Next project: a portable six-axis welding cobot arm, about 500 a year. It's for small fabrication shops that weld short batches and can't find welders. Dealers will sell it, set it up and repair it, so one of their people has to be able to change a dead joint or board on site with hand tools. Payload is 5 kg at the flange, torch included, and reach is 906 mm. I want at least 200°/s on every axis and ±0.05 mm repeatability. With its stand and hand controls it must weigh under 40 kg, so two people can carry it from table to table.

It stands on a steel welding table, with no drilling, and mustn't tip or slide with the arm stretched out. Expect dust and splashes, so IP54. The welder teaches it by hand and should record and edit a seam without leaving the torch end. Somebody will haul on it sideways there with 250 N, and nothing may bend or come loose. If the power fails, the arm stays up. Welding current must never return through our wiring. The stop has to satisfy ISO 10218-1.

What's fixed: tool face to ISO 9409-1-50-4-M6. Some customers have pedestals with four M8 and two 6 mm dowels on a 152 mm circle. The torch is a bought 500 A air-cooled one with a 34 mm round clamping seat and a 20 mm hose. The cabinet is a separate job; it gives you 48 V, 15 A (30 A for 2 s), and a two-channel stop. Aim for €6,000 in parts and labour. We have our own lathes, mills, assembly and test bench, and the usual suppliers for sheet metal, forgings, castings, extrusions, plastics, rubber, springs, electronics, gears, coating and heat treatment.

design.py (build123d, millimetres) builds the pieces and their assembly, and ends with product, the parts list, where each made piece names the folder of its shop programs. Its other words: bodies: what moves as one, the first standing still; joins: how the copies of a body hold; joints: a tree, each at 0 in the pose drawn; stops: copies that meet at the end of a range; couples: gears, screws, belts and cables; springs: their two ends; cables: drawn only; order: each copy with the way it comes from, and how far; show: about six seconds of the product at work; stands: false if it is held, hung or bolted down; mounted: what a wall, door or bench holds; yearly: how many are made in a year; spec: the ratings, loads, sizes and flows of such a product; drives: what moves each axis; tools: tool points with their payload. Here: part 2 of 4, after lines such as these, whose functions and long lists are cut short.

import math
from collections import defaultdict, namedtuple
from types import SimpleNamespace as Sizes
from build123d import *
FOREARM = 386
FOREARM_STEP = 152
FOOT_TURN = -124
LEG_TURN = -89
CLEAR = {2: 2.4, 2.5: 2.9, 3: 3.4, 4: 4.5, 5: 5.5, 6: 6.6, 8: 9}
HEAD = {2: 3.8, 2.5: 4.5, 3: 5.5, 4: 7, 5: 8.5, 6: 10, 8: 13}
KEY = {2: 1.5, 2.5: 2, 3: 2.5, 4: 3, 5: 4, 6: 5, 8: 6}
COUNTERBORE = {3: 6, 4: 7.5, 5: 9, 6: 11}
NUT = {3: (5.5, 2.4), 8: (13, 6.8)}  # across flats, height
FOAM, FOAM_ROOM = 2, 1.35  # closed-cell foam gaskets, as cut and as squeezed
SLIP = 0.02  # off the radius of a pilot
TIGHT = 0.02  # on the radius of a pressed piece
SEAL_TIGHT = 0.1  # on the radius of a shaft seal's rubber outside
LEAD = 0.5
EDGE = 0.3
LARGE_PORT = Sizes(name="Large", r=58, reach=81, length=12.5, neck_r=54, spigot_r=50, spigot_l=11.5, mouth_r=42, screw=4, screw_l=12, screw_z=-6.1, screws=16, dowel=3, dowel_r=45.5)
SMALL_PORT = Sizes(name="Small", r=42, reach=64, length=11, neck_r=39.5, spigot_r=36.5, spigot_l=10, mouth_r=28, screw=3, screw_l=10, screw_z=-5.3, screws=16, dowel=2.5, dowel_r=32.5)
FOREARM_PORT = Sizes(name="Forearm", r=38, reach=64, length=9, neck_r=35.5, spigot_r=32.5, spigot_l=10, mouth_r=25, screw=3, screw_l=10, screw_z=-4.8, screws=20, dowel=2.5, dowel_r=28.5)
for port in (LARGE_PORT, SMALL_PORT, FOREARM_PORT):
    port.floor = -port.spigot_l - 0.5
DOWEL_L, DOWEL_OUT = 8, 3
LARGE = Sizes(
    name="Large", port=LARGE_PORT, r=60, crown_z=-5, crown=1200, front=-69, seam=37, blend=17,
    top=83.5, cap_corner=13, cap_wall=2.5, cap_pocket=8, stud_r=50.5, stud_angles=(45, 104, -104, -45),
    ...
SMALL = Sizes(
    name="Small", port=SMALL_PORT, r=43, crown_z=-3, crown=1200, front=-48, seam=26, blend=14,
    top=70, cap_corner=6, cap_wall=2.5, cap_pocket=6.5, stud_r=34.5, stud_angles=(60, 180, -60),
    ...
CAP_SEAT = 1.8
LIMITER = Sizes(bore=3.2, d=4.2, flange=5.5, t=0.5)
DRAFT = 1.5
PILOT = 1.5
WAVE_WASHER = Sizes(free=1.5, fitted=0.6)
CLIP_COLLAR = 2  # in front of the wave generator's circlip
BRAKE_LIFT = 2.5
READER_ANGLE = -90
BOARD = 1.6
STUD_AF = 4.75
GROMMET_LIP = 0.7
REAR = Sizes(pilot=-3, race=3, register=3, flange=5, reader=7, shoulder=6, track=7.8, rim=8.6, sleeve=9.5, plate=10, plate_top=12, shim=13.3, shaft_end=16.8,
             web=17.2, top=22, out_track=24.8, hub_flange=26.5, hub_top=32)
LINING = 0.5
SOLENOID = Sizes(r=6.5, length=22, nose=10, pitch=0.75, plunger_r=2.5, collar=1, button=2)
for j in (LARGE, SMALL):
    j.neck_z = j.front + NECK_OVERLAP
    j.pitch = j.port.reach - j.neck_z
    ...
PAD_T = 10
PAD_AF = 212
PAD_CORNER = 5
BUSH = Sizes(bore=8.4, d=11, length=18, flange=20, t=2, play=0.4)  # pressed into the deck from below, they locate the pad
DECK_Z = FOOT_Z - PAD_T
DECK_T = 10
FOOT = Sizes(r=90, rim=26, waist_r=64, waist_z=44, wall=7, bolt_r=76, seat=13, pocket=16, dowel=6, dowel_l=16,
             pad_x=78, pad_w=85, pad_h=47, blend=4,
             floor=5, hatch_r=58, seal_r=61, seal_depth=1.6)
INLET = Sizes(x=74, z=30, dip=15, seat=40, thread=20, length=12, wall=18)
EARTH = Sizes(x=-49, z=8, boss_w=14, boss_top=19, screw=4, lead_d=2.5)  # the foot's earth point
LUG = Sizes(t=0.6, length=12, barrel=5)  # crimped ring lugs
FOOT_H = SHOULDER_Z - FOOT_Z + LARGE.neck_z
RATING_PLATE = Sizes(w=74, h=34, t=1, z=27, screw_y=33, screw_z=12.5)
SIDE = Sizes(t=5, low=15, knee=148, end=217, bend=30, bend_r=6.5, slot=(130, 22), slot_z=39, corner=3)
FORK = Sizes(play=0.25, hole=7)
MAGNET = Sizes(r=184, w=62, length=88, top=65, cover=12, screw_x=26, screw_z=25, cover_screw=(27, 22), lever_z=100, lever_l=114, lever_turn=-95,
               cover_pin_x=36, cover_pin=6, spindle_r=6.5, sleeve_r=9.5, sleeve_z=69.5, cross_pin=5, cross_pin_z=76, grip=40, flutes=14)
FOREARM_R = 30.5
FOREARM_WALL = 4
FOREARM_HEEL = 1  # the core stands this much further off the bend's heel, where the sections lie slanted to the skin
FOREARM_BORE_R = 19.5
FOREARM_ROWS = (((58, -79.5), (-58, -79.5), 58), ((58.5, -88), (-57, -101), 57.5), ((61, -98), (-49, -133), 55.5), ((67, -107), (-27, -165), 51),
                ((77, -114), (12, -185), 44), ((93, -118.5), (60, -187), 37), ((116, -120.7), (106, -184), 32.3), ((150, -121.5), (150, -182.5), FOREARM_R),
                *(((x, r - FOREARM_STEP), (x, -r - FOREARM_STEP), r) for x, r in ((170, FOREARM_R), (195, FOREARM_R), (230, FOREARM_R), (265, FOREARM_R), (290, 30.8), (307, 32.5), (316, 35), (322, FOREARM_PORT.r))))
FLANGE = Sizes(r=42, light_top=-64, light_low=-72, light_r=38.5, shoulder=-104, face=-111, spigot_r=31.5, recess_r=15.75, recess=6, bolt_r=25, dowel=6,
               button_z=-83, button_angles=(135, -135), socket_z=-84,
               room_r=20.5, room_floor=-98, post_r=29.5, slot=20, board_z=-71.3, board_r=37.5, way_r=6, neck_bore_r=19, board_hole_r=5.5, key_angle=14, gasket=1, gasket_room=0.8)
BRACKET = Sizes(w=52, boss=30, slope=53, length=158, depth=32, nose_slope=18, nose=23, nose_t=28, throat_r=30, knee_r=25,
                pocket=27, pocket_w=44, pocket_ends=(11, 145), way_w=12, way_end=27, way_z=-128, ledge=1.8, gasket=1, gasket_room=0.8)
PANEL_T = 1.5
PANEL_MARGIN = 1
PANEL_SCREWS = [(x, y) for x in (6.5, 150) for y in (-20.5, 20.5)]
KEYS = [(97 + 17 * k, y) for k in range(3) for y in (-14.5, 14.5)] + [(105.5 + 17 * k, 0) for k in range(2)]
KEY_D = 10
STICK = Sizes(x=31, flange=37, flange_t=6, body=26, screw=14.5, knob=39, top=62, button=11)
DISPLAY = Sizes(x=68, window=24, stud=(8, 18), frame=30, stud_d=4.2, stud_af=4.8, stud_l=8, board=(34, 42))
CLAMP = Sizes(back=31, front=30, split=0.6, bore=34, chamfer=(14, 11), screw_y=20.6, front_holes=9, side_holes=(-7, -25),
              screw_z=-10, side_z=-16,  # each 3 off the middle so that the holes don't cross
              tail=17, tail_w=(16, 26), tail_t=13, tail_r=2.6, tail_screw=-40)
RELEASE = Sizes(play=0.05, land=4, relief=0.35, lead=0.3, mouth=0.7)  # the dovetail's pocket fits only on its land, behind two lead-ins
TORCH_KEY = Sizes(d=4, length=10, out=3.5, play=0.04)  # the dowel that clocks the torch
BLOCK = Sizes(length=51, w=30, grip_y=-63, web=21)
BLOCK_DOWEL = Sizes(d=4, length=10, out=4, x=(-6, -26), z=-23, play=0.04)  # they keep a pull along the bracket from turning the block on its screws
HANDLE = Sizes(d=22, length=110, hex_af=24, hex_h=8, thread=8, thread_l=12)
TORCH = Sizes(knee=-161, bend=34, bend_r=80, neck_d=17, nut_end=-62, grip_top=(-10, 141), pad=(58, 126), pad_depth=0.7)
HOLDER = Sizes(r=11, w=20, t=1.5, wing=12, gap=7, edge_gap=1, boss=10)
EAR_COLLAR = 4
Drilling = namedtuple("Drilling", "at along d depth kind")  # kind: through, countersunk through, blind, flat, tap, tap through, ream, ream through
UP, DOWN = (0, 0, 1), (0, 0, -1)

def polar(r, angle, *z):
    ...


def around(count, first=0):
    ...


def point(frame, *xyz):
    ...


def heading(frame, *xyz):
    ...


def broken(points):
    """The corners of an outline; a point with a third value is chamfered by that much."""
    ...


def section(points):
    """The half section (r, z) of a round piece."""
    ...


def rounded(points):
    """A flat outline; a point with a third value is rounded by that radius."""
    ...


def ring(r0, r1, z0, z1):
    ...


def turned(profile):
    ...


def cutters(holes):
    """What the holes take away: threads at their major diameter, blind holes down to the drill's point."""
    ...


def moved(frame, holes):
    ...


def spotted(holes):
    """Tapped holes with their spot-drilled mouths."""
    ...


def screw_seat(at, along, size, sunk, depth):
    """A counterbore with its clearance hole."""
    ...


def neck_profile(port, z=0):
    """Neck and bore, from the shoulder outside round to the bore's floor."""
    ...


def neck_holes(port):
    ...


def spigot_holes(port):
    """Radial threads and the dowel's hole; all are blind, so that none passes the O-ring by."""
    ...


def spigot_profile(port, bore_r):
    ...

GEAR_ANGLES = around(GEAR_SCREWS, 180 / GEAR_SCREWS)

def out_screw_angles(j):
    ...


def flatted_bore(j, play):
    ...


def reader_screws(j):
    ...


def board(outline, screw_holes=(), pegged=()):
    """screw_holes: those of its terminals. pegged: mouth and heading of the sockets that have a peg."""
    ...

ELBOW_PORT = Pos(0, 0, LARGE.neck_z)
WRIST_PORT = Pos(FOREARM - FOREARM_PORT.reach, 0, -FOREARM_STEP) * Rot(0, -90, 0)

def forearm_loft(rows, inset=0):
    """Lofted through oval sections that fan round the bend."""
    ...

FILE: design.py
def forearm_room():
    """Cored hollow; it narrows at both ends to carry the neck and the spigot."""
    mouth_r, end_x = LARGE_PORT.mouth_r, FOREARM - FOREARM_PORT.reach
    mouth = ((mouth_r + FOREARM_WALL, -79.5), (-mouth_r - FOREARM_WALL, -79.5), mouth_r + FOREARM_WALL)
    tail = [((x, r - FOREARM_STEP), (x, -r - FOREARM_STEP), r) for x, r in ((305, FOREARM_R - 1.5), (end_x - 4, FOREARM_BORE_R + FOREARM_WALL - 0.5))]
    heel = [(inner, (x, z + FOREARM_HEEL), half) for inner, (x, z), half in FOREARM_ROWS[2:7]]
    with BuildPart() as room:
        add(forearm_loft([mouth, ((55, -89), (-53.5, -101), 54), *heel, *FOREARM_ROWS[7:-3], *tail], FOREARM_WALL))
        add(ELBOW_PORT * turned(ring(0, mouth_r + 0.5, -LARGE_PORT.length - 3, 0)))
        add(WRIST_PORT * turned(ring(0, FOREARM_BORE_R, FOREARM_PORT.floor, 8)))
    return room.part


def forearm_holes():
    return dict(elbow=moved(ELBOW_PORT, neck_holes(LARGE_PORT)), wrist=moved(WRIST_PORT, spigot_holes(FOREARM_PORT)))


def make_forearm():
    with BuildPart() as piece:
        add(forearm_loft(FOREARM_ROWS))
        add(ELBOW_PORT * turned(neck_profile(LARGE_PORT) + [(0, LARGE_PORT.floor), (0, -LARGE_PORT.length)]))
        add(WRIST_PORT * turned([*spigot_profile(FOREARM_PORT, 0)[1:], (0, 0), (0, -FOREARM_PORT.spigot_l)]))
        add(forearm_room(), mode=Mode.SUBTRACT)
        for holes in forearm_holes().values():
            add(cutters(holes), mode=Mode.SUBTRACT)
    return piece.part


# ================================================================ foot and magnetic base
FOOT_BOLTS = [polar(FOOT.bolt_r, a) for a in around(4, 45)]
FOOT_DOWELS = [polar(FOOT.bolt_r, a) for a in (90, -90)]
FOOT_SHOULDER = FOOT_H - LARGE_PORT.length
INLET_AT = Pos(-INLET.x, 0, INLET.z) * Rot(0, -90 - INLET.dip, 0)  # z out of the socket's seat, x upward
RATING_SCREWS = [(y * RATING_PLATE.screw_y, z * RATING_PLATE.screw_z) for y in (1, -1) for z in (1, -1)]


def foot_skin(stock=0):
    """Flared foot with two blended pads: for the rating plate in front, and for the socket behind."""
    lean, knee, overrun = math.tan(math.radians(DRAFT)), (FOOT.waist_r + 4, FOOT.waist_z - 5), 10
    with BuildPart() as skin:
        with BuildSketch(Plane.YZ) as flare:
            with BuildLine():
                skirt = Polyline((LARGE_PORT.r, FOOT_SHOULDER + stock), (0, FOOT_SHOULDER + stock), (0, -stock), (FOOT.r + stock * lean, -stock), (FOOT.r - FOOT.rim * lean, FOOT.rim), knee)
                Spline(knee, (LARGE_PORT.r, FOOT_SHOULDER + stock), tangents=(skirt % 1, (-0.05, 1)))
            make_face()
            fillet(flare.vertices().sort_by_distance((FOOT.r, FOOT.rim, 0))[0], 5)
        bell = revolve(axis=Axis.Z)
        with BuildSketch(Plane.XY.offset(-overrun)):
            Rectangle(2 * FOOT.r + 3 * overrun, FOOT.pad_w)
        pads = extrude(amount=FOOT.pad_h + overrun, taper=DRAFT, mode=Mode.PRIVATE)
        pads = add(pads.fillet(FOOT.blend, pads.edges().group_by(Axis.Z)[-1]))
        fillet(new_edges(bell, pads, combined=skin.part), FOOT.blend)
        split(bisect_by=Plane.XY.offset(-stock))
        for side in (1, -1):
            c, s = polar(1, DRAFT if stock else 0)
            split(bisect_by=Plane((side * (FOOT.pad_x + stock), 0, FOOT.rim), z_dir=(side * c, 0, s)), keep=Keep.BOTTOM)
    return skin.part


def foot_room(stock=0):
    """The cored hollow, less the bosses for bolts, dowels, socket and earth screw and the wall behind the pad."""
    mouth_r, skirt_r = LARGE_PORT.mouth_r, FOOT.r - FOOT.wall
    with BuildPart() as room:
        revolve(section([(0, -stock), (FOOT.hatch_r, -stock), (FOOT.hatch_r, FOOT.floor, 1), (skirt_r, FOOT.floor, 2), (skirt_r - 0.5, FOOT.rim - 5, 2), (FOOT.waist_r - 1, FOOT.waist_z - 10), (LARGE_PORT.r - 6, FOOT_SHOULDER - 9),
                         (mouth_r, FOOT_SHOULDER - 5), (mouth_r, FOOT_H + stock), (0, FOOT_H + stock)]), axis=Axis.Z)
        with BuildSketch(Plane.XY.offset(-stock)):
            with PolarLocations(FOOT.bolt_r + 12, 4, 45):
                SlotCenterToCenter(24, FOOT.pocket + 10)
            with PolarLocations(FOOT.bolt_r + 12, 2, 90):
                SlotCenterToCenter(24, 2.5 * FOOT.dowel)
            with Locations((FOOT.pad_x, 0)):
                Rectangle(2 * FOOT.wall + 6, FOOT.pad_w + 20)
            with Locations((-FOOT.pad_x, 0)):
                Rectangle(2 * INLET.wall, FOOT.pad_w + 20)
        extrude(amount=FOOT.pad_h + stock, mode=Mode.SUBTRACT)
        with BuildSketch(Plane.XY.offset(FOOT.floor)):
            with Locations((EARTH.x - 12, 0)):
                SlotCenterToCenter(24, EARTH.boss_w)
        extrude(amount=EARTH.boss_top - FOOT.floor, mode=Mode.SUBTRACT)
    return room.part


def bolt_pocket(angle):
    with BuildSketch(mode=Mode.PRIVATE) as pocket:
        with Locations(Rot(0, 0, angle) * Pos(FOOT.bolt_r + 12, 0)):
            SlotCenterToCenter(24, FOOT.pocket)
    return pocket.sketch


def foot_holes():
    return dict(under=[*(Drilling((*p, 0), UP, CLEAR[8], FOOT.seat, "through") for p in FOOT_BOLTS), *(Drilling((*p, 0), UP, FOOT.dowel, FOOT.dowel_l / 2 + 0.5, "ream") for p in FOOT_DOWELS)],
                earth=[Drilling((EARTH.x, 0, FOOT.floor), UP, EARTH.boss_w + 2, EARTH.z - FOOT.floor, "flat"), Drilling((EARTH.x, 0, EARTH.z), UP, EARTH.screw, 7, "tap")],
                neck=moved(Pos(0, 0, FOOT_H), neck_holes(LARGE_PORT)),
                pad=[Drilling((FOOT.pad_x, y, RATING_PLATE.z + z), (-1, 0, 0), 3, 6, "tap") for y, z in RATING_SCREWS],
                socket=moved(INLET_AT, [Drilling((0, 0, 0), DOWN, INLET.thread, INLET.wall + 6, "tap through fine")]))


def make_foot():
    with BuildPart() as piece:
        add(foot_skin())
        revolve(section([*neck_profile(LARGE_PORT, FOOT_H), (0, FOOT_SHOULDER + 0.5), (0, FOOT_SHOULDER)]), axis=Axis.Z)
        add(foot_room(), mode=Mode.SUBTRACT)
        revolve(section(ring(0, FOOT.seal_r, 0, FOOT.seal_depth)), axis=Axis.Z, mode=Mode.SUBTRACT)
        add(INLET_AT * turned(ring(0, INLET.seat / 2, 0, INLET.wall)), mode=Mode.SUBTRACT)
        for angle in around(4, 45):
            extrude(Pos(0, 0, FOOT.seat) * bolt_pocket(angle), amount=FOOT_H, mode=Mode.SUBTRACT)
        for holes in foot_holes().values():
            add(cutters(holes), mode=Mode.SUBTRACT)
    return piece.part


def make_rating_plate():
    with BuildPart() as piece:
        with BuildSketch():
            RectangleRounded(RATING_PLATE.w, RATING_PLATE.h, 3)
            with Locations(*RATING_SCREWS):
                Circle(CLEAR[3] / 2, mode=Mode.SUBTRACT)
        extrude(amount=RATING_PLATE.t)
    return piece.part


FOOT_ON_DECK = Rot(0, 0, FOOT_TURN - LEG_TURN)  # the x of deck and pad points along a leg


def deck_holes():
    return moved(FOOT_ON_DECK, [Drilling((*p, DECK_T), DOWN, BUSH.d, DECK_T, "ream through") for p in FOOT_BOLTS])


def pad_holes():
    """The dowels' holes are blind, so that no metal reaches the deck."""
    return moved(FOOT_ON_DECK, [*(Drilling((*p, PAD_T), DOWN, BUSH.d + BUSH.play, PAD_T, "through") for p in FOOT_BOLTS),
                                *(Drilling((*p, PAD_T), DOWN, FOOT.dowel + 0.2, FOOT.dowel_l / 2 + 0.4, "flat") for p in FOOT_DOWELS)])


SIDE_H = DECK_Z - SIDE.low
FORK_Y = MAGNET.w / 2 + FORK.play
SIDE_Y = SIDE.knee * math.cos(math.radians(60)) + FORK_Y * math.sin(math.radians(60))
SIDE_X = SIDE.knee * math.sin(math.radians(60)) - FORK_Y * math.cos(math.radians(60))


def pad_plan():
    with BuildSketch(mode=Mode.PRIVATE) as plan:
        RegularPolygon(PAD_AF / 2, 6, major_radius=False, rotation=30)
        fillet(plan.vertices(), PAD_CORNER)
    return plan.sketch


def make_insulating_pad():
    with BuildPart() as piece:
        extrude(pad_plan(), amount=PAD_T)
        chamfer(piece.edges().group_by(Axis.Z)[-1], LEAD)
        add(cutters(pad_holes()), mode=Mode.SUBTRACT)
    return piece.part


def deck_plan():
    """The pad's outline, cut back to lie between the side plates."""
    with BuildSketch(mode=Mode.PRIVATE) as plan:
        add(pad_plan())
        RegularPolygon(SIDE_Y, 3, major_radius=False, mode=Mode.INTERSECT)
    return plan.sketch


def make_deck():
    with BuildPart() as piece:
        extrude(deck_plan(), amount=DECK_T)
        add(cutters(deck_holes()), mode=Mode.SUBTRACT)
    return piece.part


def side_slot():
    with BuildSketch(mode=Mode.PRIVATE) as slot:
        with Locations((0, SIDE.slot_z - SIDE.low)):
            RectangleRounded(*SIDE.slot, 7)
    return slot.sketch


def side_holes():
    holes = []
    for side in (1, -1):
        (c, s), knee = polar(1, SIDE.bend), Vector(side * SIDE_X, MAGNET.screw_z - SIDE.low, 0)
        spots = [knee + Vector(side * c, 0, s) * (MAGNET.r + x - SIDE.knee) for x in (-MAGNET.screw_x, MAGNET.screw_x)]
        holes += [Drilling(tuple(p), (-side * s, 0, c), FORK.hole, SIDE.t + 0.3, "through") for p in spots]
    return holes


def make_side_plate():
    """Lies on its inner face; x along it, y upward, both wings bent up. Its outer edges and both edges of its window, by which the base is carried, are broken."""
    wing = polar(SIDE.end - SIDE.knee, SIDE.bend)
    with BuildPart() as piece:
        with BuildLine(Plane.XZ) as path:
            FilletPolyline((-SIDE_X - wing[0], wing[1]), (-SIDE_X, 0), (SIDE_X, 0), (SIDE_X + wing[0], wing[1]), radius=SIDE.bend_r + SIDE.t)
        with BuildSketch(Plane(origin=path.line @ 0, x_dir=(0, 1, 0), z_dir=path.line % 0)):
            Rectangle(SIDE_H, SIDE.t, align=Align.MIN)
        sweep(path=path.line)
        across = piece.edges().filter_by(lambda edge: abs(edge.length - SIDE.t) < 0.001).sort_by(Axis.X)
        fillet([*across[:2], *across[-2:]], SIDE.corner)
        extrude(side_slot(), amount=SIDE.t, mode=Mode.SUBTRACT)
        outer = [edge for face in piece.faces() if face.normal_at().Z > 0.8 for edge in face.edges()]
        window = piece.faces().sort_by(Axis.Z)[0].inner_wires()[0].edges()
        chamfer([*(edge for edge in outer if outer.count(edge) == 1), *window], EDGE)
        add(cutters(side_holes()), mode=Mode.SUBTRACT)
    return piece.part


# ================================================================ tool flange
FLANGE_TOP = SMALL.neck_z - SMALL_PORT.length
POST_TOP = FLANGE.light_top - PILOT
FLANGE_SCREW_Z = FLANGE_TOP + 0.5 - 4.2
FLANGE_BOLTS = [polar(FLANGE.bolt_r, a) for a in around(4, 45)]
POSTS = [polar(FLANGE.bolt_r, a) for a in around(4)]
LUG_ANGLE = 45
BOARD_SCREWS = [polar(FLANGE.bolt_r, a) for a in (LUG_ANGLE, -LUG_ANGLE)]
TOOL_LEAD = Sizes(d=2.2, bend=7, earth_d=1.8, plug=(1.5, -11.5))  # through J6
LEAD_CLIP = Sizes(at=(-2 * TOOL_LEAD.bend, -2), hole=3, w=5, length=4, high=5.5)  # on the flange board
FLANGE_NECK = [*neck_profile(SMALL_PORT, SMALL.neck_z), (FLANGE.neck_bore_r, FLANGE_TOP + 0.5, LEAD), (FLANGE.neck_bore_r, POST_TOP - PILOT), (FLANGE.room_r - SLIP, POST_TOP - PILOT, EDGE), (FLANGE.room_r - SLIP, POST_TOP),
               (FLANGE.light_r - 0.1, POST_TOP, EDGE), (FLANGE.light_r - 0.1, FLANGE.light_top), (FLANGE.r, FLANGE.light_top, EDGE), (FLANGE.r, FLANGE_TOP, LEAD)]
LIGHT_LOW, LIGHT_TOP = FLANGE.light_low + FLANGE.gasket_room, FLANGE.light_top - FLANGE.gasket_room
LIGHT_RING = [(FLANGE.light_r, LIGHT_LOW), (FLANGE.r, LIGHT_LOW), (FLANGE.r - 0.1, LIGHT_TOP), (FLANGE.light_r + 0.1, LIGHT_TOP, EDGE)]
FLANGE_KEY = polar(FLANGE.bolt_r, FLANGE.key_angle, POST_TOP)  # the dowel that clocks the neck to the body
SHOULDER_RELIEF = 0.3  # the bracket bears on the tool face alone
BODY_SHOULDER = FLANGE.shoulder + SHOULDER_RELIEF
FLANGE_BODY = [(FLANGE.way_r, FLANGE.face + FLANGE.recess, LEAD), (FLANGE.recess_r, FLANGE.face + FLANGE.recess), (FLANGE.recess_r, FLANGE.face, LEAD), (FLANGE.spigot_r - SLIP, FLANGE.face, LEAD),
               (FLANGE.spigot_r - SLIP, BODY_SHOULDER), (FLANGE.r, BODY_SHOULDER, LEAD), (FLANGE.r, FLANGE.light_low, EDGE), (FLANGE.post_r, FLANGE.light_low), (FLANGE.post_r, POST_TOP),
               (FLANGE.room_r, POST_TOP, EDGE), (FLANGE.room_r, FLANGE.room_floor), (FLANGE.way_r, FLANGE.room_floor, LEAD)]
BUTTON = Sizes(thread=12, bezel=14.5, seat=FLANGE.r - 1.5, length=17)

SOCKET = Sizes(thread=8, cap=12, seat=FLANGE.r - 1.5, length=14)


def flange_neck_holes():
    return dict(neck=moved(Pos(0, 0, SMALL.neck_z), neck_holes(SMALL_PORT)), key=[Drilling(FLANGE_KEY, UP, SMALL_PORT.dowel + 0.1, DOWEL_OUT + 0.3, "blind")],
                screws=[h for p in POSTS for h in screw_seat((*p, FLANGE_TOP + 0.5), DOWN, 4, FLANGE_TOP + 0.5 - FLANGE_SCREW_Z, FLANGE_TOP + 0.5 - POST_TOP)])


def make_flange_neck():
    with BuildPart() as piece:
        revolve(section(FLANGE_NECK), axis=Axis.Z)
        for holes in flange_neck_holes().values():
            add(cutters(holes), mode=Mode.SUBTRACT)
    return piece.part


def make_light_ring():
    return turned(LIGHT_RING)


def flat_piece(plan, thickness):
    with BuildPart() as piece:
        extrude(plan, amount=thickness)
    return piece.part


def make_light_ring_gasket():
    return turned(ring(FLANGE.light_r + 0.1, FLANGE.r - 0.2, 0, FLANGE.gasket))


def post_slots():
    """A cross that leaves four posts of the flange's inner wall."""
    with BuildSketch(mode=Mode.PRIVATE) as slots:
        for angle in (45, -45):
            Rectangle(2 * FLANGE.r, FLANGE.slot, rotation=angle)
    return slots.sketch


def flange_body_holes():
    side = lambda angle, z, part, seat_d: [Drilling(polar(FLANGE.r, angle, z), polar(-1, angle, 0), seat_d, FLANGE.r - part.seat, "flat"),
                                           Drilling(polar(FLANGE.r, angle, z), polar(-1, angle, 0), part.thread, FLANGE.r - FLANGE.room_r + 1, "tap through fine")]
    return dict(face=[*(Drilling((*p, FLANGE.face), UP, 6, 10, "tap") for p in FLANGE_BOLTS), Drilling((-FLANGE.bolt_r, 0, FLANGE.face), UP, FLANGE.dowel, 6.5, "ream")],
                top=[*(Drilling((*p, POST_TOP), DOWN, 4, 8.5, "tap") for p in POSTS), *(Drilling((*p, FLANGE.board_z), DOWN, 2.5, 5.5, "tap") for p in BOARD_SCREWS),
                     Drilling(FLANGE_KEY, DOWN, SMALL_PORT.dowel, DOWEL_L - DOWEL_OUT + 0.5, "ream")],
                side=[*(h for a in FLANGE.button_angles for h in side(a, FLANGE.button_z, BUTTON, 15)), *side(0, FLANGE.socket_z, SOCKET, 12.5)])


def make_flange_body():
    with BuildPart() as piece:
        revolve(section(FLANGE_BODY), axis=Axis.Z)
        extrude(Pos(0, 0, FLANGE.board_z) * post_slots(), amount=POST_TOP - FLANGE.board_z, mode=Mode.SUBTRACT)
        for holes in flange_body_holes().values():
            add(cutters(holes), mode=Mode.SUBTRACT)
    return piece.part


def flange_board_outline():
    with BuildSketch(mode=Mode.PRIVATE) as outline:
        Circle(FLANGE.board_r)
        Circle(FLANGE.board_hole_r, mode=Mode.SUBTRACT)
        with Locations(LEAD_CLIP.at):
            Circle(LEAD_CLIP.hole / 2, mode=Mode.SUBTRACT)
        with PolarLocations((FLANGE.room_r + FLANGE.post_r) / 2 - 0.25, 4):
            RectangleRounded(FLANGE.post_r - FLANGE.room_r + 2, 27, 2, mode=Mode.SUBTRACT)
        with Locations(*BOARD_SCREWS):
            Circle(1.35, mode=Mode.SUBTRACT)
    return outline.sketch


def make_flange_board():
    return board(flange_board_outline())


# ================================================================ teaching bracket
PANEL = Pos(FLANGE.r, 0, FLANGE.shoulder) * Rot(0, BRACKET.slope, 0)  # the faceplate's seat in the frame of J6; the bracket's own frame
NOSE = Pos(BRACKET.length, 0, 0) * Rot(0, BRACKET.nose_slope - BRACKET.slope, 0) * Pos(BRACKET.nose + CLAMP.back, 0, 0)  # the torch's axis on top of the clamp
BOSS = PANEL.inverse()
HEEL_X = BRACKET.w / 2 - FLANGE.r  # the middle of the boss's round end


def bracket_side():
    """The cranked outline, x along the faceplate and y out of it."""
    def spot(frame, x, z):
        p = point(frame, x, 0, z)
        return p[0], p[2]

    def on_underside(a, b):
        return a[0] + (b[0] - a[0]) * (-BRACKET.depth - a[1]) / (b[1] - a[1]), -BRACKET.depth

    heel, toe = spot(BOSS, -FLANGE.r, FLANGE.shoulder - BRACKET.boss), spot(NOSE, -CLAMP.back, -BRACKET.nose_t)
    throat, knee = on_underside(heel, spot(BOSS, 0, FLANGE.shoulder - BRACKET.boss)), on_underside(toe, spot(NOSE, 0, -BRACKET.nose_t))
    return rounded([spot(BOSS, -FLANGE.r, FLANGE.shoulder), heel, (*throat, BRACKET.throat_r), (*knee, BRACKET.knee_r), toe, spot(NOSE, -CLAMP.back, 0), (BRACKET.length, 0, 6.5), (0, 0)])


def bracket_pocket(grown=0):
    """Grown, it is the ledge for the faceplate's gasket."""
    start, end, half, bay, corner = BRACKET.pocket_ends[0] - grown, BRACKET.pocket_ends[1] + grown, BRACKET.pocket_w / 2 + grown, 12 + grown, 4.5 + grown
    right = [(4 - grown, bay, corner), (start, bay), (start, half, corner), (end, half, corner)]
    return rounded([*((x, -y, *r) for x, y, *r in right), *right[::-1]])


def bracket_way(grown=0):
    """Grown, it takes in the tool face's recess, and bounds the gasket round both."""
    with BuildSketch(mode=Mode.PRIVATE) as way:
        with Locations(((BRACKET.way_end - BRACKET.way_w / 2) / 2, 0)):
            SlotCenterToCenter(BRACKET.way_end - BRACKET.way_w / 2, BRACKET.way_w + 2 * grown)
        if grown:
            Circle(FLANGE.recess_r + grown)
    return way.sketch


WAY_GASKET, WAY_GASKET_SEAT = (0.3, 3.4), 3.8  # outward from the way


def make_bracket_gasket():
    return flat_piece(bracket_way(WAY_GASKET[1]) - bracket_way(WAY_GASKET[0]), BRACKET.gasket)


def boss_plan():
    with BuildSketch(mode=Mode.PRIVATE) as plan:
        with Locations((HEEL_X, 0)):
            Circle(BRACKET.w / 2)
            Rectangle(BRACKET.length * 2, 2 * FLANGE.r, align=(Align.MIN, Align.CENTER))
    return plan.sketch


def dovetail(play=0):
    """The quick release's tongue, in the frame of the nose; with play, its pocket."""
    (neck, tail), root, tip = CLAMP.tail_w, -CLAMP.back + play, -CLAMP.back - CLAMP.tail - play
    flank, ear = (tail - neck) / 2 / CLAMP.tail, tail / 2 + 6
    right = [(root + 8, ear), (root, ear, CLAMP.tail_r), (root, neck / 2 + play, CLAMP.tail_r + 4 * play), (tip, tail / 2 + play * (1 + flank), CLAMP.tail_r + play)]
    return rounded([*right, *((x, -y, *r) for x, y, *r in right[::-1])])


def release_pocket():
    fit, land_z = dovetail(RELEASE.play), RELEASE.land - CLAMP.tail_t
    relief = offset(fit, RELEASE.relief)
    with BuildPart(mode=Mode.PRIVATE) as pocket:
        for plan, top, bottom, lead in ((fit, land_z, -CLAMP.tail_t, RELEASE.lead), (relief, 0, land_z, RELEASE.mouth)):
            extrude(plan, amount=bottom)
            extrude(Pos(0, 0, top - lead) * plan, amount=lead, taper=-45)
    return pocket.part


BOLT_SEAT_Z = FLANGE.face - 12


def bracket_holes():
    low = FLANGE.shoulder - BRACKET.boss - 22
    return dict(panel=[Drilling((*p, 0), DOWN, 3, 6, "tap") for p in PANEL_SCREWS],
                under=moved(BOSS, [Drilling((*p, low), UP, COUNTERBORE[6], BOLT_SEAT_Z - low, "flat") for p in FLANGE_BOLTS]),
                boss=moved(BOSS, [*(Drilling((*p, FLANGE.face), DOWN, CLEAR[6], FLANGE.face - BOLT_SEAT_Z, "through") for p in FLANGE_BOLTS),
                                  Drilling((-FLANGE.bolt_r, 0, FLANGE.face), DOWN, FLANGE.dowel + 0.1, 6.5, "blind")]),
                nose=moved(NOSE, [Drilling((CLAMP.tail_screw, 0, -CLAMP.tail_t), DOWN, 6, BRACKET.nose_t - CLAMP.tail_t, "tap through")]))


def make_bracket():
    with BuildPart() as piece:
        extrude(Plane.XZ * bracket_side(), amount=BRACKET.w / 2, both=True)
        chamfer([edge for side in piece.faces().filter_by(Axis.Y) for edge in side.edges()], LEAD)
        extrude(BOSS * Pos(0, 0, FLANGE.shoulder + 1) * boss_plan(), amount=2 * BRACKET.length, dir=heading(BOSS, *DOWN), mode=Mode.INTERSECT)
        add(BOSS * turned(ring(0, FLANGE.spigot_r, FLANGE.face, FLANGE.shoulder + 1)), mode=Mode.SUBTRACT)
        extrude(BOSS * Pos(0, 0, BRACKET.way_z) * bracket_way(), amount=FLANGE.shoulder - BRACKET.way_z, dir=heading(BOSS, *UP), mode=Mode.SUBTRACT)
        extrude(BOSS * Pos(0, 0, FLANGE.face) * bracket_way(WAY_GASKET_SEAT), amount=BRACKET.gasket_room, dir=heading(BOSS, *DOWN), mode=Mode.SUBTRACT)
        extrude(bracket_pocket(), amount=-BRACKET.pocket, mode=Mode.SUBTRACT)
        extrude(bracket_pocket(BRACKET.ledge), amount=-FOAM_ROOM, mode=Mode.SUBTRACT)
        add(NOSE * release_pocket(), mode=Mode.SUBTRACT)
        for holes in bracket_holes().values():
            add(cutters(holes), mode=Mode.SUBTRACT)
    return piece.part


STICK_SCREWS = [(STICK.x + x * STICK.screw, y * STICK.screw) for x in (1, -1) for y in (1, -1)]
DISPLAY_STUDS = [(x * DISPLAY.stud[0], y * DISPLAY.stud[1]) for x in (1, -1) for y in (1, -1)]


def make_faceplate():
    with BuildPart() as piece:
        with BuildSketch():
            with Locations((BRACKET.length / 2 - 0.5, 0)):
                RectangleRounded(BRACKET.length - 4 * PANEL_MARGIN, BRACKET.w - 2 * PANEL_MARGIN, 3)
            for spots, d in ((PANEL_SCREWS + STICK_SCREWS, CLEAR[3]), (KEYS, KEY_D + 0.2), ([(STICK.x, 0)], STICK.body + 0.6)):
                with Locations(*spots):
                    Circle(d / 2, mode=Mode.SUBTRACT)
            with Locations((DISPLAY.x, 0)):
                RectangleRounded(DISPLAY.window, DISPLAY.window, 2.5, mode=Mode.SUBTRACT)
                with Locations(*DISPLAY_STUDS):
                    Circle(DISPLAY.stud_d / 2, mode=Mode.SUBTRACT)
        extrude(amount=PANEL_T)
    return piece.part


def make_faceplate_gasket():
    """A frame for the bracket's ledge, bridged to one for the display's glass."""
    with BuildSketch(mode=Mode.PRIVATE) as plan:
        add(bracket_pocket(BRACKET.ledge - 0.2))
        add(bracket_pocket(BRACKET.ledge - 3.2), mode=Mode.SUBTRACT)
        with Locations((DISPLAY.x, 0)):
            Rectangle(DISPLAY.stud[0], BRACKET.pocket_w)
            RectangleRounded(DISPLAY.frame + 0.4, DISPLAY.frame + 0.4, 3)
            RectangleRounded(DISPLAY.window, DISPLAY.window, 2.5, mode=Mode.SUBTRACT)
    return flat_piece(plan.sketch, FOAM)


def handle_board_outline():
    with BuildSketch(mode=Mode.PRIVATE) as outline:
        RectangleRounded(*DISPLAY.board, 2)
        with Locations(*DISPLAY_STUDS):
            Circle(1.6, mode=Mode.SUBTRACT)
    return outline.sketch


def make_handle_board():
    return board(handle_board_outline())


def saddle_plan():
    with BuildSketch(mode=Mode.PRIVATE) as plan:
        with Locations((-CLAMP.back, 0)):
            Rectangle(CLAMP.back - CLAMP.split / 2, BRACKET.w, align=(Align.MIN, Align.CENTER))
        Circle(CLAMP.bore / 2, mode=Mode.SUBTRACT)
    return plan.sketch


TORCH_KEY_AT = (-CLAMP.bore / 2, 0, -BRACKET.nose_t / 2)


def saddle_holes():
    return dict(top=screw_seat((CLAMP.tail_screw, 0, 0), DOWN, 6, 6.2, CLAMP.tail_t),
                split=[Drilling((-CLAMP.split / 2, y * CLAMP.screw_y, CLAMP.screw_z), (-1, 0, 0), 5, 11, "tap") for y in (1, -1)],
                key=[Drilling(TORCH_KEY_AT, (-1, 0, 0), TORCH_KEY.d, TORCH_KEY.length - TORCH_KEY.out, "ream")],
                dowels=[Drilling((x, y * BRACKET.w / 2, BLOCK_DOWEL.z), (0, -y, 0), BLOCK_DOWEL.d + BLOCK_DOWEL.play, BLOCK_DOWEL.out + 0.5, "ream") for x in BLOCK_DOWEL.x for y in (1, -1)],
                sides=spotted(Drilling((x, y * BRACKET.w / 2, CLAMP.side_z), (0, -y, 0), 4, 6.5, "tap") for x in CLAMP.side_holes for y in (1, -1)))


def make_clamp_saddle():
    with BuildPart() as piece:
        extrude(saddle_plan(), amount=-BRACKET.nose_t)
        chamfer(piece.edges().filter_by(Axis.X), LEAD)
        extrude(dovetail(), amount=-CLAMP.tail_t)
        for holes in saddle_holes().values():
            add(cutters(holes), mode=Mode.SUBTRACT)
    return piece.part


CAP_SCREW_X = 11


def clamp_cap_plan():
    half, (dx, dy) = BRACKET.w / 2, CLAMP.chamfer
    right = [(CLAMP.split / 2, half), (CLAMP.front - dx, half), (CLAMP.front, half - dy)]
    with BuildSketch(mode=Mode.PRIVATE) as plan:
        add(rounded([*right, *((x, -y) for x, y in right[::-1])]))
        Circle(CLAMP.bore / 2, mode=Mode.SUBTRACT)
    return plan.sketch


def clamp_cap_holes():
    return [*(h for y in (1, -1) for h in screw_seat((CLAMP.front, y * CLAMP.screw_y, CLAMP.screw_z), (-1, 0, 0), 5, CLAMP.front - CAP_SCREW_X, CLAMP.front)),
            *spotted(Drilling((CLAMP.front, y * CLAMP.front_holes, -BRACKET.nose_t / 2), (-1, 0, 0), 4, 7, "tap") for y in (1, -1))]


def make_clamp_cap():
    with BuildPart() as piece:
        extrude(clamp_cap_plan(), amount=-BRACKET.nose_t)
        chamfer([edge for end in piece.faces().filter_by(Axis.Z) for edge in end.edges()], LEAD)
        add(cutters(clamp_cap_holes()), mode=Mode.SUBTRACT)
    return piece.part


BLOCK_X = sum(CLAMP.side_holes) / 2
BLOCK_END = -BRACKET.w / 2 - BLOCK.length
BLOCK_SCREW_Y = -BRACKET.w / 2 - 24.5
GRUB_Z = -6


def block_plan():
    return rounded([(BLOCK_X + x * BLOCK.w / 2, y) for x, y in ((1, -BRACKET.w / 2), (-1, -BRACKET.w / 2), (-1, BLOCK_END), (1, BLOCK_END))])


def block_holes():
    return dict(top=[Drilling((BLOCK_X, BLOCK.grip_y, 0), DOWN, HANDLE.thread, HANDLE.thread_l + 2, "tap")],
                face=[Drilling((x, -BRACKET.w / 2, BLOCK_DOWEL.z), (0, -1, 0), BLOCK_DOWEL.d, BLOCK_DOWEL.length - BLOCK_DOWEL.out, "ream") for x in BLOCK_DOWEL.x],
                end=[*(h for x in CLAMP.side_holes for h in screw_seat((x, BLOCK_END, CLAMP.side_z), (0, 1, 0), 4, BLOCK_SCREW_Y - BLOCK_END, BLOCK.length)),
                     Drilling((BLOCK_X, BLOCK_END, GRUB_Z), (0, 1, 0), 4, BLOCK.grip_y - BLOCK_END - 3, "tap through")])


def make_handle_block():
    with BuildPart() as piece:
        extrude(block_plan(), amount=-BRACKET.nose_t)
        chamfer([edge for end in piece.faces().filter_by(Axis.Z) for edge in end.edges()], LEAD)
        for holes in block_holes().values():
            add(cutters(holes), mode=Mode.SUBTRACT)
    return piece.part


HANDLE_CORNER_R = HANDLE.hex_af / 2 + 1.5
HANDLE_STUD = [(0, -HANDLE.thread_l), (HANDLE.thread / 2, -HANDLE.thread_l, 0.8), (HANDLE.thread / 2, -2), (HANDLE.thread / 2 - 0.9, -2), (HANDLE.thread / 2 - 0.9, 0)]


def make_drag_handle():
    r = HANDLE.d / 2
    with BuildPart() as piece:
        with BuildSketch(Plane.XZ):
            with BuildLine():
                Polyline(*broken([(0, HANDLE.length), *HANDLE_STUD, (HANDLE_CORNER_R, 0), (HANDLE_CORNER_R, HANDLE.hex_h, 1), (r, HANDLE.hex_h), (r, HANDLE.length - r)]))
                RadiusArc((r, HANDLE.length - r), (0, HANDLE.length), -r)
            make_face()
        revolve(axis=Axis.Z)
        with BuildSketch():
            Circle(HANDLE.hex_af)
            RegularPolygon(HANDLE.hex_af / 2, 6, major_radius=False, mode=Mode.SUBTRACT)
        extrude(amount=HANDLE.hex_h, mode=Mode.SUBTRACT)
    return piece.part


# ================================================================ bought parts
def hexagon(af, z0, z1):
    with BuildPart(mode=Mode.PRIVATE) as prism:
        with BuildSketch(Plane.XY.offset(z0)):
            RegularPolygon(af / 2, 6, major_radius=False)
        extrude(amount=z1 - z0)
    return prism.part


def shank(d, length):
    return [(0, -length), (d / 2, -length, min(0.12 * d, 0.6)), (d / 2, 0)]


def cap_screw(d, length):
    with BuildPart() as screw:
        revolve(section([*shank(d, length), (HEAD[d] / 2, 0), (HEAD[d] / 2, d, d / 10), (0, d)]), axis=Axis.Z)
        add(hexagon(KEY[d], 0.45 * d, d), mode=Mode.SUBTRACT)
    return screw.part


def countersunk_screw(d, length):
    with BuildPart() as screw:
        revolve(section([*shank(d, length)[:2], (d / 2, -d / 2), (d, 0), (0, 0)]), axis=Axis.Z)
        add(hexagon(KEY[d] - 0.5, -0.4 * d, 0), mode=Mode.SUBTRACT)
    return screw.part


def pan_screw(d, length):
    head, high = {2.5: (5, 2.1), 3: (5.6, 2.4), 6: (12, 4.6)}[d]
    with BuildPart() as screw:
        revolve(section([*shank(d, length), (head / 2, 0), (head / 2, 0.45 * high), (0.42 * head, 0.8 * high), (0.29 * head, high), (0, high)]), axis=Axis.Z)
        with Locations((0, 0, high)):
            for angle in (0, 90):
                Box(0.55 * head, 0.13 * head, high, rotation=(0, 0, angle), mode=Mode.SUBTRACT)
    return screw.part


def set_screw(d, length):
    with BuildPart() as screw:
        revolve(section([*shank(d, length), (0, 0)]), axis=Axis.Z)
        add(hexagon(d / 2, -length / 2.5, 0), mode=Mode.SUBTRACT)
    return screw.part


def nut(d, af, high):
    with BuildPart() as piece:
        add(hexagon(af, 0, high))
        revolve(section([(d / 2, 0), (af / 2, 0), (0.6 * af, 0.15 * high), (0.6 * af, 0.85 * high), (af / 2, high), (d / 2, high)]), axis=Axis.Z, mode=Mode.INTERSECT)
    return piece.part


def lock_nut(d, af, high):
    with BuildPart() as piece:
        add(nut(d, af, high))
        revolve(section([(d / 2, high), (0.47 * af, high), (0.47 * af, 1.35 * high, 0.9), (d / 2, 1.35 * high)]), axis=Axis.Z)
    return piece.part


def pin(d, length):
    return turned([(0, 0), (d / 2, 0, EDGE), (d / 2, length, EDGE), (0, length)])


def stud(length):
    with BuildPart() as piece:
        add(hexagon(STUD_AF, 0, length))
        revolve(section([*shank(3, 6), (0, 0)]), axis=Axis.Z)
        revolve(section(ring(0, 1.5, length - 6, length)), axis=Axis.Z, mode=Mode.SUBTRACT)
    return piece.part


def bearing_ring(bearing, inner):
    r, width = bearing.race / 2 + (0 if inner else 0.05), bearing.width
    balls = [(r, 0), (r, width / 2 - 1.2), (r + 1.2, width / 2), (r, width / 2 + 1.2), (r, width)]
    back = (bearing.bore if inner else bearing.outside) / 2
    return turned([*balls, (back, width), (back, 0)])


def shaft_seal(bore, outside, width):
    """Its lip looks up, to the grease."""
    r0, r1 = bore / 2, outside / 2 + SEAL_TIGHT
    wall = min(1.5, (r1 - r0) / 3)
    return turned([(r0 + wall, 0), (r1, 0), (r1, width), (r1 - wall, width), (r1 - wall, wall), (r0 + 1.5 * wall, wall), (r0 + wall, 0.8 * width), (r0, 0.8 * width), (r0, 0.5 * width)])


def ring_lug(screw, lead_d):
    """Its barrel lies along x."""
    with BuildPart() as piece:
        with BuildSketch():
            Circle(screw)
            Rectangle(LUG.length, lead_d + 0.4, align=(Align.MIN, Align.CENTER))
            Circle(CLEAR[screw] / 2, mode=Mode.SUBTRACT)
        extrude(amount=LUG.t)
        with Locations((LUG.length - LUG.barrel / 2, 0, lead_d / 2 + 0.4)):
            Cylinder(lead_d / 2 + 0.4, LUG.barrel, rotation=(0, 90, 0))
    return piece.part


def lead_clip():
    """Its barbed foot snaps into the board; the lead runs through it along y."""
    r = LEAD_CLIP.hole / 2 - 0.05
    with BuildPart() as piece:
        Box(LEAD_CLIP.w, LEAD_CLIP.length, LEAD_CLIP.high + LEAD_CLIP.w / 2, align=(Align.CENTER, Align.CENTER, Align.MIN))
        revolve(section([(0, 0), (r, 0), (r, -BOARD), (r + 0.4, -BOARD), (r - 0.5, -BOARD - 2), (0, -BOARD - 2)]), axis=Axis.Z)
        with Locations((0, 0, LEAD_CLIP.high)):
            Cylinder(TOOL_LEAD.d / 2, LEAD_CLIP.length, rotation=(90, 0, 0), mode=Mode.SUBTRACT)
    return piece.part


def o_ring(bore_r, cord):
    with BuildPart() as piece:
        Torus(bore_r + cord / 2, cord / 2)
    return piece.part


def raceway(j, play):
    """The crossed rollers' track, from the front up."""
    r, z = j.gear_out_r + play, (j.gear_flange + j.gear_seat) / 2 - 1.5
    return [(r, z - 2), (r + 2, z), (r, z + 2)]


def gear_holes(j):
    return [Drilling(polar(j.out_screw_r, a, j.gear_face), UP, j.port.screw, 2.25 * j.port.screw, "tap") for a in out_screw_angles(j)]


def flexspline(j):
    """Hat-shaped flexspline with the outer ring of the crossed-roller bearing."""
    cup, brim, wall = j.gear_cup_r - 0.1, j.gear_seat - 1, 0.6
    with BuildPart() as piece:
        revolve(section([(j.gear_out_r + 0.1, j.gear_flange), (j.gear_r - 0.01, j.gear_flange, EDGE), (j.gear_r - 0.01, j.gear_seat, LEAD), (cup - wall, j.gear_seat), (cup - wall, j.generator_z),
                         (cup, j.generator_z), (cup, brim), (j.gear_out_r + 0.1, brim), *raceway(j, 0.1)[::-1]]), axis=Axis.Z)
        add(cutters([Drilling(polar(j.gear_screw_r, a, j.gear_flange), UP, CLEAR[j.port.screw], j.gear_seat - j.gear_flange, "through") for a in GEAR_ANGLES]), mode=Mode.SUBTRACT)
    return piece.part


def circular_spline(j):
    """Circular spline with the bearing's inner ring: the output."""
    with BuildPart() as piece:
        revolve(section([(j.gear_cup_r, j.gear_face, EDGE), (j.gear_out_r, j.gear_face, EDGE), *raceway(j, 0), (j.gear_out_r, j.gear_seat - 1.1), (j.gear_cup_r, j.gear_seat - 1.1)]), axis=Axis.Z)
        add(cutters(gear_holes(j)), mode=Mode.SUBTRACT)
    return piece.part


def on_flats(j, profile):
    with BuildPart() as piece:
        revolve(section(profile), axis=Axis.Z)
        extrude(flatted_bore(j, 0.01), amount=100, both=True, mode=Mode.SUBTRACT)
    return piece.part


def wave_generator(j):
    rim, low, high = j.gear_cup_r - 0.8, j.generator_z, j.generator_z + j.generator
    recess = low + CLIP_COLLAR + j.clip.t + 0.04
    return on_flats(j, [(0, recess), (j.seat_r + 5, recess), (j.seat_r + 5, low), (rim, low), (rim, high - 3), (j.shaft_r + 3, high - 3), (j.shaft_r + 3, high), (0, high)])


def stator(j):
    (low, high), bore, coil = j.stack, j.magnet_r + 0.5, j.stator_r - 2.5
    return turned([(bore, low), (bore + 1, low), (bore + 1, low - j.winding, 1), (coil, low - j.winding, 1), (coil, low), (j.stator_r - SLIP, low), (j.stator_r - SLIP, high),
                   (coil, high), (coil, high + j.winding, 1), (bore + 1, high + j.winding, 1), (bore + 1, high), (bore, high)])


def brake_lining(j):
    return turned(ring(j.seat_r + 0.5, j.disc.d / 2 + 0.5, 0, LINING))


def reader(j):
    with BuildPart() as piece:
        with BuildSketch():
            Circle(j.reader_r)
            Circle(j.track_r - 5, mode=Mode.SUBTRACT)
            Polygon((0, 0), polar(60, READER_ANGLE - 38), polar(60, READER_ANGLE + 38), align=None, mode=Mode.INTERSECT)
            with Locations(*reader_screws(j)):
                Circle(1.1, mode=Mode.SUBTRACT)
        extrude(amount=REAR.reader - REAR.flange)
    return piece.part


def circlip(clip):
    with BuildPart() as piece:
        revolve(section(ring(clip.root / 2, clip.d / 2 + 2.5, 0, clip.t)), axis=Axis.Z)
        with Locations((0, clip.d / 2, 0)):
            Box(3, 8, 4, mode=Mode.SUBTRACT)
    return piece.part


def wave_washer(j):
    """Its waves are drawn as the ring that holds them"""
    return turned(ring(j.race_shoulder_r - 1, j.bearing.outside / 2 - 0.2, 0, WAVE_WASHER.fitted))


def cap_limiter():
    bore, r, flange_r, top = LIMITER.bore / 2, LIMITER.d / 2 + TIGHT, LIMITER.flange / 2, CAP_SEAT + LIMITER.t
    return turned([(bore, 0), (r, 0, 0.1), (r, CAP_SEAT), (flange_r, CAP_SEAT), (flange_r, top), (bore, top)])


def insulating_bush():
    """z = 0 on its flange's inner face."""
    bore, r, flange_r = BUSH.bore / 2, BUSH.d / 2 + TIGHT, BUSH.flange / 2
    return turned([(bore, -BUSH.t), (flange_r, -BUSH.t), (flange_r, 0), (r, 0), (r, BUSH.length, LEAD), (bore, BUSH.length, EDGE)])


def disc_spring(j):
    """As fitted, where its force hardly changes with height."""
    high, inner, outer = j.disc.fitted, j.seat_r + 0.15, j.disc.d / 2
    return turned([(inner, high - j.disc.t), (outer, 0), (outer, j.disc.t), (inner, high)])


def board_grommet(j):
    """Its membrane is pierced by the leads that twist in the hollow shaft, and holds them."""
    r, lip, middle = j.grommet_r, GROMMET_LIP, BOARD / 2
    half = [(0, 0.4), (r - lip, 0.4), (r - lip, middle + lip), (r + 1.2, middle + lip), (r + 1.2, middle), (r, middle)]
    with BuildPart() as piece:
        revolve(section([*((x, middle + z) for x, z in half), *((x, middle - z) for x, z in half[::-1])]), axis=Axis.Z)
        for lead in (power_lead(j), BUS_LEAD, *([WRIST_LEAD] if j is LARGE else [])):
            bend = BEND * lead.d
            add(Solid.make_torus(bend, lead.d / 2 - 0.1, Plane((*shaft_plug(j, lead), BOARD + PLUG_Z - bend), z_dir=polar(1, lead.shaft_angle + 90, 0))), mode=Mode.SUBTRACT)
    return piece.part


def tool_grommet():
    r, bore, low, high = FLANGE.way_r, HANDLE_LEAD_D / 2 - 0.15, FLANGE.face + FLANGE.recess, FLANGE.room_floor
    return turned([(bore, low - 1.5), (r + 1.5, low - 1.5, 0.8), (r + 1.5, low), (r + 0.7, low), (r + 0.7, high), (r + 2.5, high), (r + 2.5, high + 1.5, LEAD), (bore, high + 1.5)])


def solenoid():
    bore, nose = SOLENOID.plunger_r + 0.05, REAR.web - REAR.top
    return turned([(bore, nose), (SOLENOID.nose / 2, nose, EDGE), (SOLENOID.nose / 2, 0), (SOLENOID.r, 0), (SOLENOID.r, SOLENOID.length, LEAD), (bore, SOLENOID.length)])


def plunger():
    """Its flat collar only pushes on the pin's stem, so that it can't bind the pin. Closed, it stops on its button, with the pin clear of the sleeve's floor."""
    nose, r, stop = REAR.web - REAR.top, SOLENOID.plunger_r, SOLENOID.length + BRAKE_LIFT
    return turned([(0, nose - SOLENOID.collar), (r + 1, nose - SOLENOID.collar), (r + 1, nose), (r, nose), (r, stop), (r + 1, stop), (r + 1, stop + SOLENOID.button, LEAD), (0, stop + SOLENOID.button)])


def panel_button(thread, bezel, length):
    """Stainless push button; z = 0 under its bezel. Like the sockets and the joystick it brings its own seal, which is not drawn"""
    return turned([(0, -length), (thread / 2, -length, LEAD), (thread / 2, 0), (bezel / 2, 0), (bezel / 2, 0.5), (bezel / 2 - 1.5, 1.7), (thread / 2 - 1.1, 1.7), (thread / 2 - 1.1, 0.8),
                   (thread / 2 - 1.4, 0.8), (thread / 2 - 1.4, 2.6, EDGE), (0, 2.6)])


def tool_socket():
    return turned([(0, -SOCKET.length), (SOCKET.thread / 2, -SOCKET.length, LEAD), (SOCKET.thread / 2, 0), (SOCKET.cap / 2, 0), (SOCKET.cap / 2, 3.5, 1), (0, 3.5)])


def base_socket():
    with BuildPart() as piece:
        revolve(section([(0, -INLET.length), (INLET.thread / 2, -INLET.length, 1), (INLET.thread / 2, 0), (11.5, 0), (11.5, 20, 1), (9.5, 20), (9.5, 8), (0, 8)]), axis=Axis.Z)
        add(hexagon(27, 0, 5))
    return piece.part


def display_stud():
    """Its head is pressed flush, and the sheet flows into a groove under it; drawn as a thin plate on the sheet"""
    r = DISPLAY.stud_d / 2 + TIGHT
    with BuildPart() as piece:
        add(hexagon(DISPLAY.stud_af, PANEL_T, PANEL_T + 0.1))
        revolve(section([(1.5, -DISPLAY.stud_l), (r, -DISPLAY.stud_l), (r, PANEL_T), (0, PANEL_T), (0, -1), (1.5, -1)]), axis=Axis.Z)
    return piece.part


def display():
    with BuildPart() as piece:
        with Locations((0, 0, -FOAM_ROOM)):
            Box(DISPLAY.frame, DISPLAY.frame, DISPLAY.stud_l - FOAM_ROOM, align=(Align.CENTER, Align.CENTER, Align.MAX))
    return piece.part


def joystick_base():
    with BuildPart() as piece:
        with BuildSketch():
            RectangleRounded(STICK.flange, STICK.flange, 3)
        extrude(amount=STICK.flange_t)
        revolve(section(ring(0, STICK.body / 2, -20, 0)), axis=Axis.Z)
        add(cutters([Drilling((x - STICK.x, y, STICK.flange_t), DOWN, CLEAR[3], STICK.flange_t, "through") for x, y in STICK_SCREWS]), mode=Mode.SUBTRACT)
    return piece.part


def joystick_bellows():
    folds = [(16, 3), (17.5, 9.5), (15.5, 15.5), (11.5, 21)]
    side = [p for r, z in folds for p in ((r - 3, z - 3), (r, z - 1.5, 0.7), (r, z + 1.5, 0.7))]
    return turned([(3, 0), *side, (5, 24.5), (3, 24.5)])


def joystick_knob():
    with BuildPart() as piece:
        revolve(section([(0, STICK.knob), (14, STICK.knob, 1.5), (11.5, STICK.top - 1, 2), (STICK.button / 2, STICK.top - 1), (STICK.button / 2, STICK.top, 0.6), (0, STICK.top)]), axis=Axis.Z)
        revolve(section(ring(STICK.button / 2, STICK.button / 2 + 1, STICK.top - 2.5, STICK.top)), axis=Axis.Z, mode=Mode.SUBTRACT)
        for angle in around(18):
            add(Plane(polar(14.2, angle, STICK.knob + 2), z_dir=polar(-2.5, angle, 24)) * Solid.make_cylinder(0.9, 22), mode=Mode.SUBTRACT)
    return piece.part


def grip_lean(z):
    lean, top = TORCH.grip_top
    return lean * (max(z - 42, 0) / (top - 42)) ** 1.3

def grip_facets(inset=0):
    """Round at its foot and six-sided above."""
    with BuildPart(mode=Mode.PRIVATE) as body:
        for z, af, corner in ((42, 37.4, 17.5), (58, 34, 8.5), (90, 29.5, 7), (TORCH.grip_top[1] - 6, 24.5, 6)):
            with BuildSketch(Plane.XY.offset(z)) as facets:
                with Locations((grip_lean(z), 0)):
                    RegularPolygon(af / 2 - inset, 6, major_radius=False)
                fillet(facets.vertices(), corner - inset)
        loft()
    return body.part


def grip_pads():
    """A long, shallow recess in each facet."""
    with BuildPart(mode=Mode.PRIVATE) as pads:
        for angle in around(6, 30):
            (a, low), (b, high) = ((-polar(grip_lean(z), angle)[1], z) for z in TORCH.pad)
            plan = rounded([(a - 5, low, 3), (a + 5, low, 3), (b + 3.5, high, 3), (b - 3.5, high, 3)])
            extrude(Plane((grip_lean(high) / 2 * polar(1, angle)[0] * Vector(polar(1, angle, 0))), x_dir=polar(1, angle + 90, 0), z_dir=polar(1, angle, 0)) * plan, amount=30)
        add(grip_facets(TORCH.pad_depth), mode=Mode.SUBTRACT)
    return pads.part


def torch_grip():
    """Six-sided rubber grip on its keyed clamping seat, with the nut that holds the neck."""
    seat, low, (lean, top) = CLAMP.bore / 2, -BRACKET.nose_t, TORCH.grip_top
    with BuildPart() as piece:
        revolve(section([(0, TORCH.nut_end + 2), (11, TORCH.nut_end + 2), (11, TORCH.nut_end), (20, TORCH.nut_end, 1), (20, -50), (22.5, -46), (22.5, low - 5, 1), (19, low - 5), (19, low - 4),
                         (22, low - 4), (22, low, LEAD), (seat, low), (seat, 0), (22.5, 0, LEAD), (22.5, 9, LEAD), (20, 9), (20, 12), (18.5, 12), (18.5, 16), (20.5, 16), (18.5, 43), (0, 43)]), axis=Axis.Z)
        revolve(section(ring(0, TORCH.neck_d / 2, TORCH.nut_end, TORCH.nut_end + 2)), axis=Axis.Z)
        with BuildSketch(Plane.XY.offset(TORCH.nut_end)):  # the nut's spanner flats
            Circle(30)
            RegularPolygon(18, 6, major_radius=False, mode=Mode.SUBTRACT)
        extrude(amount=14, mode=Mode.SUBTRACT)
        with BuildSketch():  # the seam between the collar's halves
            Rectangle(0.4, 60)
            Circle(19, mode=Mode.SUBTRACT)
        extrude(amount=12, mode=Mode.SUBTRACT)
        add(grip_facets())
        add(grip_pads(), mode=Mode.SUBTRACT)
        add(Pos(lean, 0, top) * turned([(0, -9), (12, -9), (16, -2), (16, 0, 0.8), (0, 0)]))
        add(cutters([Drilling(TORCH_KEY_AT, (1, 0, 0), TORCH_KEY.d + TORCH_KEY.play, TORCH_KEY.out + 0.5, "flat")]), mode=Mode.SUBTRACT)
    return piece.part


NOZZLE = Pos(0, 0, TORCH.knee) * Rot(0, TORCH.bend - 180, 0)  # z from the neck's knee to the wire


def torch_neck():
    with BuildPart() as piece:
        with BuildLine() as path:
            FilletPolyline((0, 0, TORCH.nut_end), (0, 0, TORCH.knee), point(NOZZLE, 0, 0, 53), radius=TORCH.bend_r)
        with BuildSketch(Plane.XY.offset(TORCH.nut_end)):
            Circle(TORCH.neck_d / 2)
        sweep(path=path.line)
        add(NOZZLE * turned([(0, 52), (12, 52, 1), (12, 61), (0, 61)]))
    return piece.part


def torch_collar():
    with BuildPart() as piece:
        revolve(section([(0, 61), (13, 61, LEAD), (13, 73, LEAD), (0, 73)]), axis=Axis.Z)
        add(cutters([Drilling((0, 13 * y, 67), (0, -y, 0), 6, 3, "flat") for y in (1, -1)]), mode=Mode.SUBTRACT)
    return piece.part


def torch_nozzle():
    with BuildPart() as piece:
        revolve(section([(0, 73), (11.5, 73), (11.5, 75), (13, 75, LEAD), (13, 96, LEAD), (12.4, 96), (12.4, 120), (9.5, 140), (8, 140), (8, 110), (0, 110)]), axis=Axis.Z)
        with Locations((0, 0, 85.5)):
            with PolarLocations(13, 36):
                Box(0.8, 0.9, 18, mode=Mode.SUBTRACT)
    return piece.part


def magnet_plan():
    with BuildSketch(mode=Mode.PRIVATE) as plan:
        Circle(MAGNET.length / 2)
        Rectangle(MAGNET.length, MAGNET.w, mode=Mode.INTERSECT)
    return plan.sketch


MAGNET_SEAM = MAGNET.top - MAGNET.cover
MAGNET_SIDE_HOLES = [Drilling((x * MAGNET.screw_x, y * MAGNET.w / 2, MAGNET.screw_z), (0, -y, 0), 6, 11, "tap") for x in (1, -1) for y in (1, -1)]
MAGNET_COVER_HOLES = [Drilling((x * MAGNET.cover_screw[0], y * MAGNET.cover_screw[1], MAGNET_SEAM), DOWN, 4, 7, "tap") for x in (1, -1) for y in (1, -1)]


MAGNET_PINS = [(x * MAGNET.cover_pin_x, 0) for x in (1, -1)]
MAGNET_PIN = Sizes(length=16, deep=5)
SPINDLE_TOP = 31  # above the seam
CROSS_PIN_AT = Pos(0, 0, MAGNET.cross_pin_z - MAGNET_SEAM) * Rot(-90, 0, 0)
E_CLIP = Sizes(groove=4, outside=9, t=0.7)  # DIN 6799


def magnet_body():
    with BuildPart() as piece:
        extrude(magnet_plan(), amount=MAGNET_SEAM)
        chamfer(piece.edges().group_by(Axis.Z)[-1], 0.8)
        with Locations((0, 0, -36)):
            Cylinder(40, MAGNET.length, rotation=(90, 0, 0), mode=Mode.SUBTRACT)
        add(cutters(MAGNET_SIDE_HOLES + MAGNET_COVER_HOLES + [Drilling((*p, MAGNET_SEAM), DOWN, MAGNET.cover_pin, MAGNET_PIN.deep, "flat") for p in MAGNET_PINS]), mode=Mode.SUBTRACT)
    return piece.part


def magnet_cover():
    with BuildPart() as piece:
        extrude(magnet_plan(), amount=MAGNET.cover)
        fillet(piece.edges().group_by(Axis.Z)[-1], 1.5)
        with Locations((0, 0, MAGNET.cover)):
            CounterBoreHole(MAGNET.spindle_r + 0.05, MAGNET.spindle_r + 1.5, 1)
        with Locations(*MAGNET_PINS):
            Hole(MAGNET.cover_pin / 2)
        with BuildSketch(Plane.XY.rotated((0, 0, MAGNET.lever_turn))):  # the track of the spindle's stop lug
            Circle(12.5)
            with Locations((0, -2)):
                Rectangle(30, 20, align=(Align.CENTER, Align.MIN), mode=Mode.INTERSECT)
        extrude(amount=4.1, mode=Mode.SUBTRACT)
        add(cutters([k for h in MAGNET_COVER_HOLES for k in screw_seat((*h.at[:2], MAGNET.cover), DOWN, 4, 4.5, MAGNET.cover)]), mode=Mode.SUBTRACT)
    return piece.part


def magnet_spindle():
    """With its stop lug; z = 0 under the cover."""
    with BuildPart() as piece:
        revolve(section(ring(0, MAGNET.spindle_r, 0.05, SPINDLE_TOP)), axis=Axis.Z)
        with Locations((7, 0, 2.03)):
            Box(10, 4, 3.96)
        with Locations(CROSS_PIN_AT):
            Hole(MAGNET.cross_pin / 2 + SLIP)
    return piece.part


def magnet_lever():
    """The sleeve that is pinned to the spindle, with its eye and fluted handle; z = 0 under the cover."""
    high, low, bore, r, grip = MAGNET.lever_z - MAGNET_SEAM, MAGNET.sleeve_z - MAGNET_SEAM, MAGNET.spindle_r + SLIP, MAGNET.sleeve_r, MAGNET.grip
    bar = Plane((0, 0, high - 1), z_dir=(1, 0, 0))
    with BuildPart() as piece:
        revolve(section([(0, SPINDLE_TOP), (bore, SPINDLE_TOP), (bore, low), (r, low, LEAD), (r, high), (0, high)]), axis=Axis.Z)
        add(bar * turned([(0, -24), (10, -24, 2), (10, grip - 1.5), (8.5, grip - 1.5), (8.5, grip), (10.8, grip, LEAD), (12.5, MAGNET.lever_l, 2), (0, MAGNET.lever_l)]))
        for angle in around(MAGNET.flutes):
            start, end = Vector(polar(11.7, angle, grip + 14)), Vector(polar(13, angle, MAGNET.lever_l + 1))
            add(bar * (Plane(start, z_dir=end - start) * Solid.make_cylinder(1, (end - start).length)), mode=Mode.SUBTRACT)
        with BuildSketch(Plane.XZ.shift_origin((0, 0, high + 5))) as eye:  # it flares into the bar
            Circle(17)
            Rectangle(43, 3)
            fillet(eye.vertices().group_by(Axis.Y)[-1].sort_by_distance((0, 0, 0))[:2], 5)
        extrude(amount=6, both=True)
        with Locations(Pos(0, 0, high + 5) * Rot(90, 0, 0)):
            Hole(11.5)
        with Locations(CROSS_PIN_AT):
            Hole(MAGNET.cross_pin / 2 + SLIP)
    return piece.part


def lever_pin():
    r, side, root = MAGNET.cross_pin / 2, MAGNET.sleeve_r, E_CLIP.groove / 2
    groove_end = side + E_CLIP.t + 0.05
    return turned([(0, -side - 1.5), (4, -side - 1.5, LEAD), (4, -side), (r, -side), (r, side), (root, side), (root, groove_end), (r, groove_end), (r, side + 2.5, LEAD), (0, side + 2.5)])


def lever_clip():
    with BuildPart() as piece:
        with BuildSketch():
            Circle(E_CLIP.outside / 2)
            Circle(E_CLIP.groove / 2, mode=Mode.SUBTRACT)
            Polygon((0, 0), polar(E_CLIP.outside, -135), polar(E_CLIP.outside, -45), align=None, mode=Mode.SUBTRACT)
        extrude(amount=E_CLIP.t)
    return piece.part


def strap_half(r, t, width, ear, gap, boss):
    """Half of a pipe clamp round the z axis, on the +x side, with two ears."""
    with BuildPart() as piece:
        with BuildSketch():
            Circle(r + t)
            with Locations((gap / 2, 0)):
                Rectangle(t + 0.5, 2 * (r + t + ear), align=(Align.MIN, Align.CENTER))
                Rectangle(2 * r + 2 * ear, 2 * (r + t + ear), align=(Align.MIN, Align.CENTER), mode=Mode.INTERSECT)
            Circle(r, mode=Mode.SUBTRACT)
        extrude(amount=width / 2, both=True)
        fillet(piece.edges().filter_by(Axis.X).group_by(lambda e: round(abs(e.center().Y), 2))[-1], 4)
    return with_screw_holes(piece.part, r, t, ear, gap, boss)


def with_screw_holes(strap, r, t, ear, gap, boss):
    """The half that has the boss also has the threads."""
    with BuildPart() as piece:
        add(strap)
        if boss:
            add(Rot(0, 90, 0) * (hexagon(NUT[8][0], r + 0.3, r + t + boss) - turned(ring(0, 4, r + t, r + t + boss))))
            with Locations(*((gap / 2 + t + 0.5 + EAR_COLLAR / 2, y * ear_screw(r, t, ear), 0) for y in (1, -1))):
                Cylinder(4.5, EAR_COLLAR, rotation=(0, 90, 0))
        add(cutters([Drilling((0, y * ear_screw(r, t, ear), 0), (1, 0, 0), 6 if boss else CLEAR[6], gap + t + EAR_COLLAR, "through") for y in (1, -1)]), mode=Mode.SUBTRACT)
    return piece.part


def ear_screw(r, t, ear):
    return r + t + ear - (7.5 if ear > HOLDER.wing else 5.5)
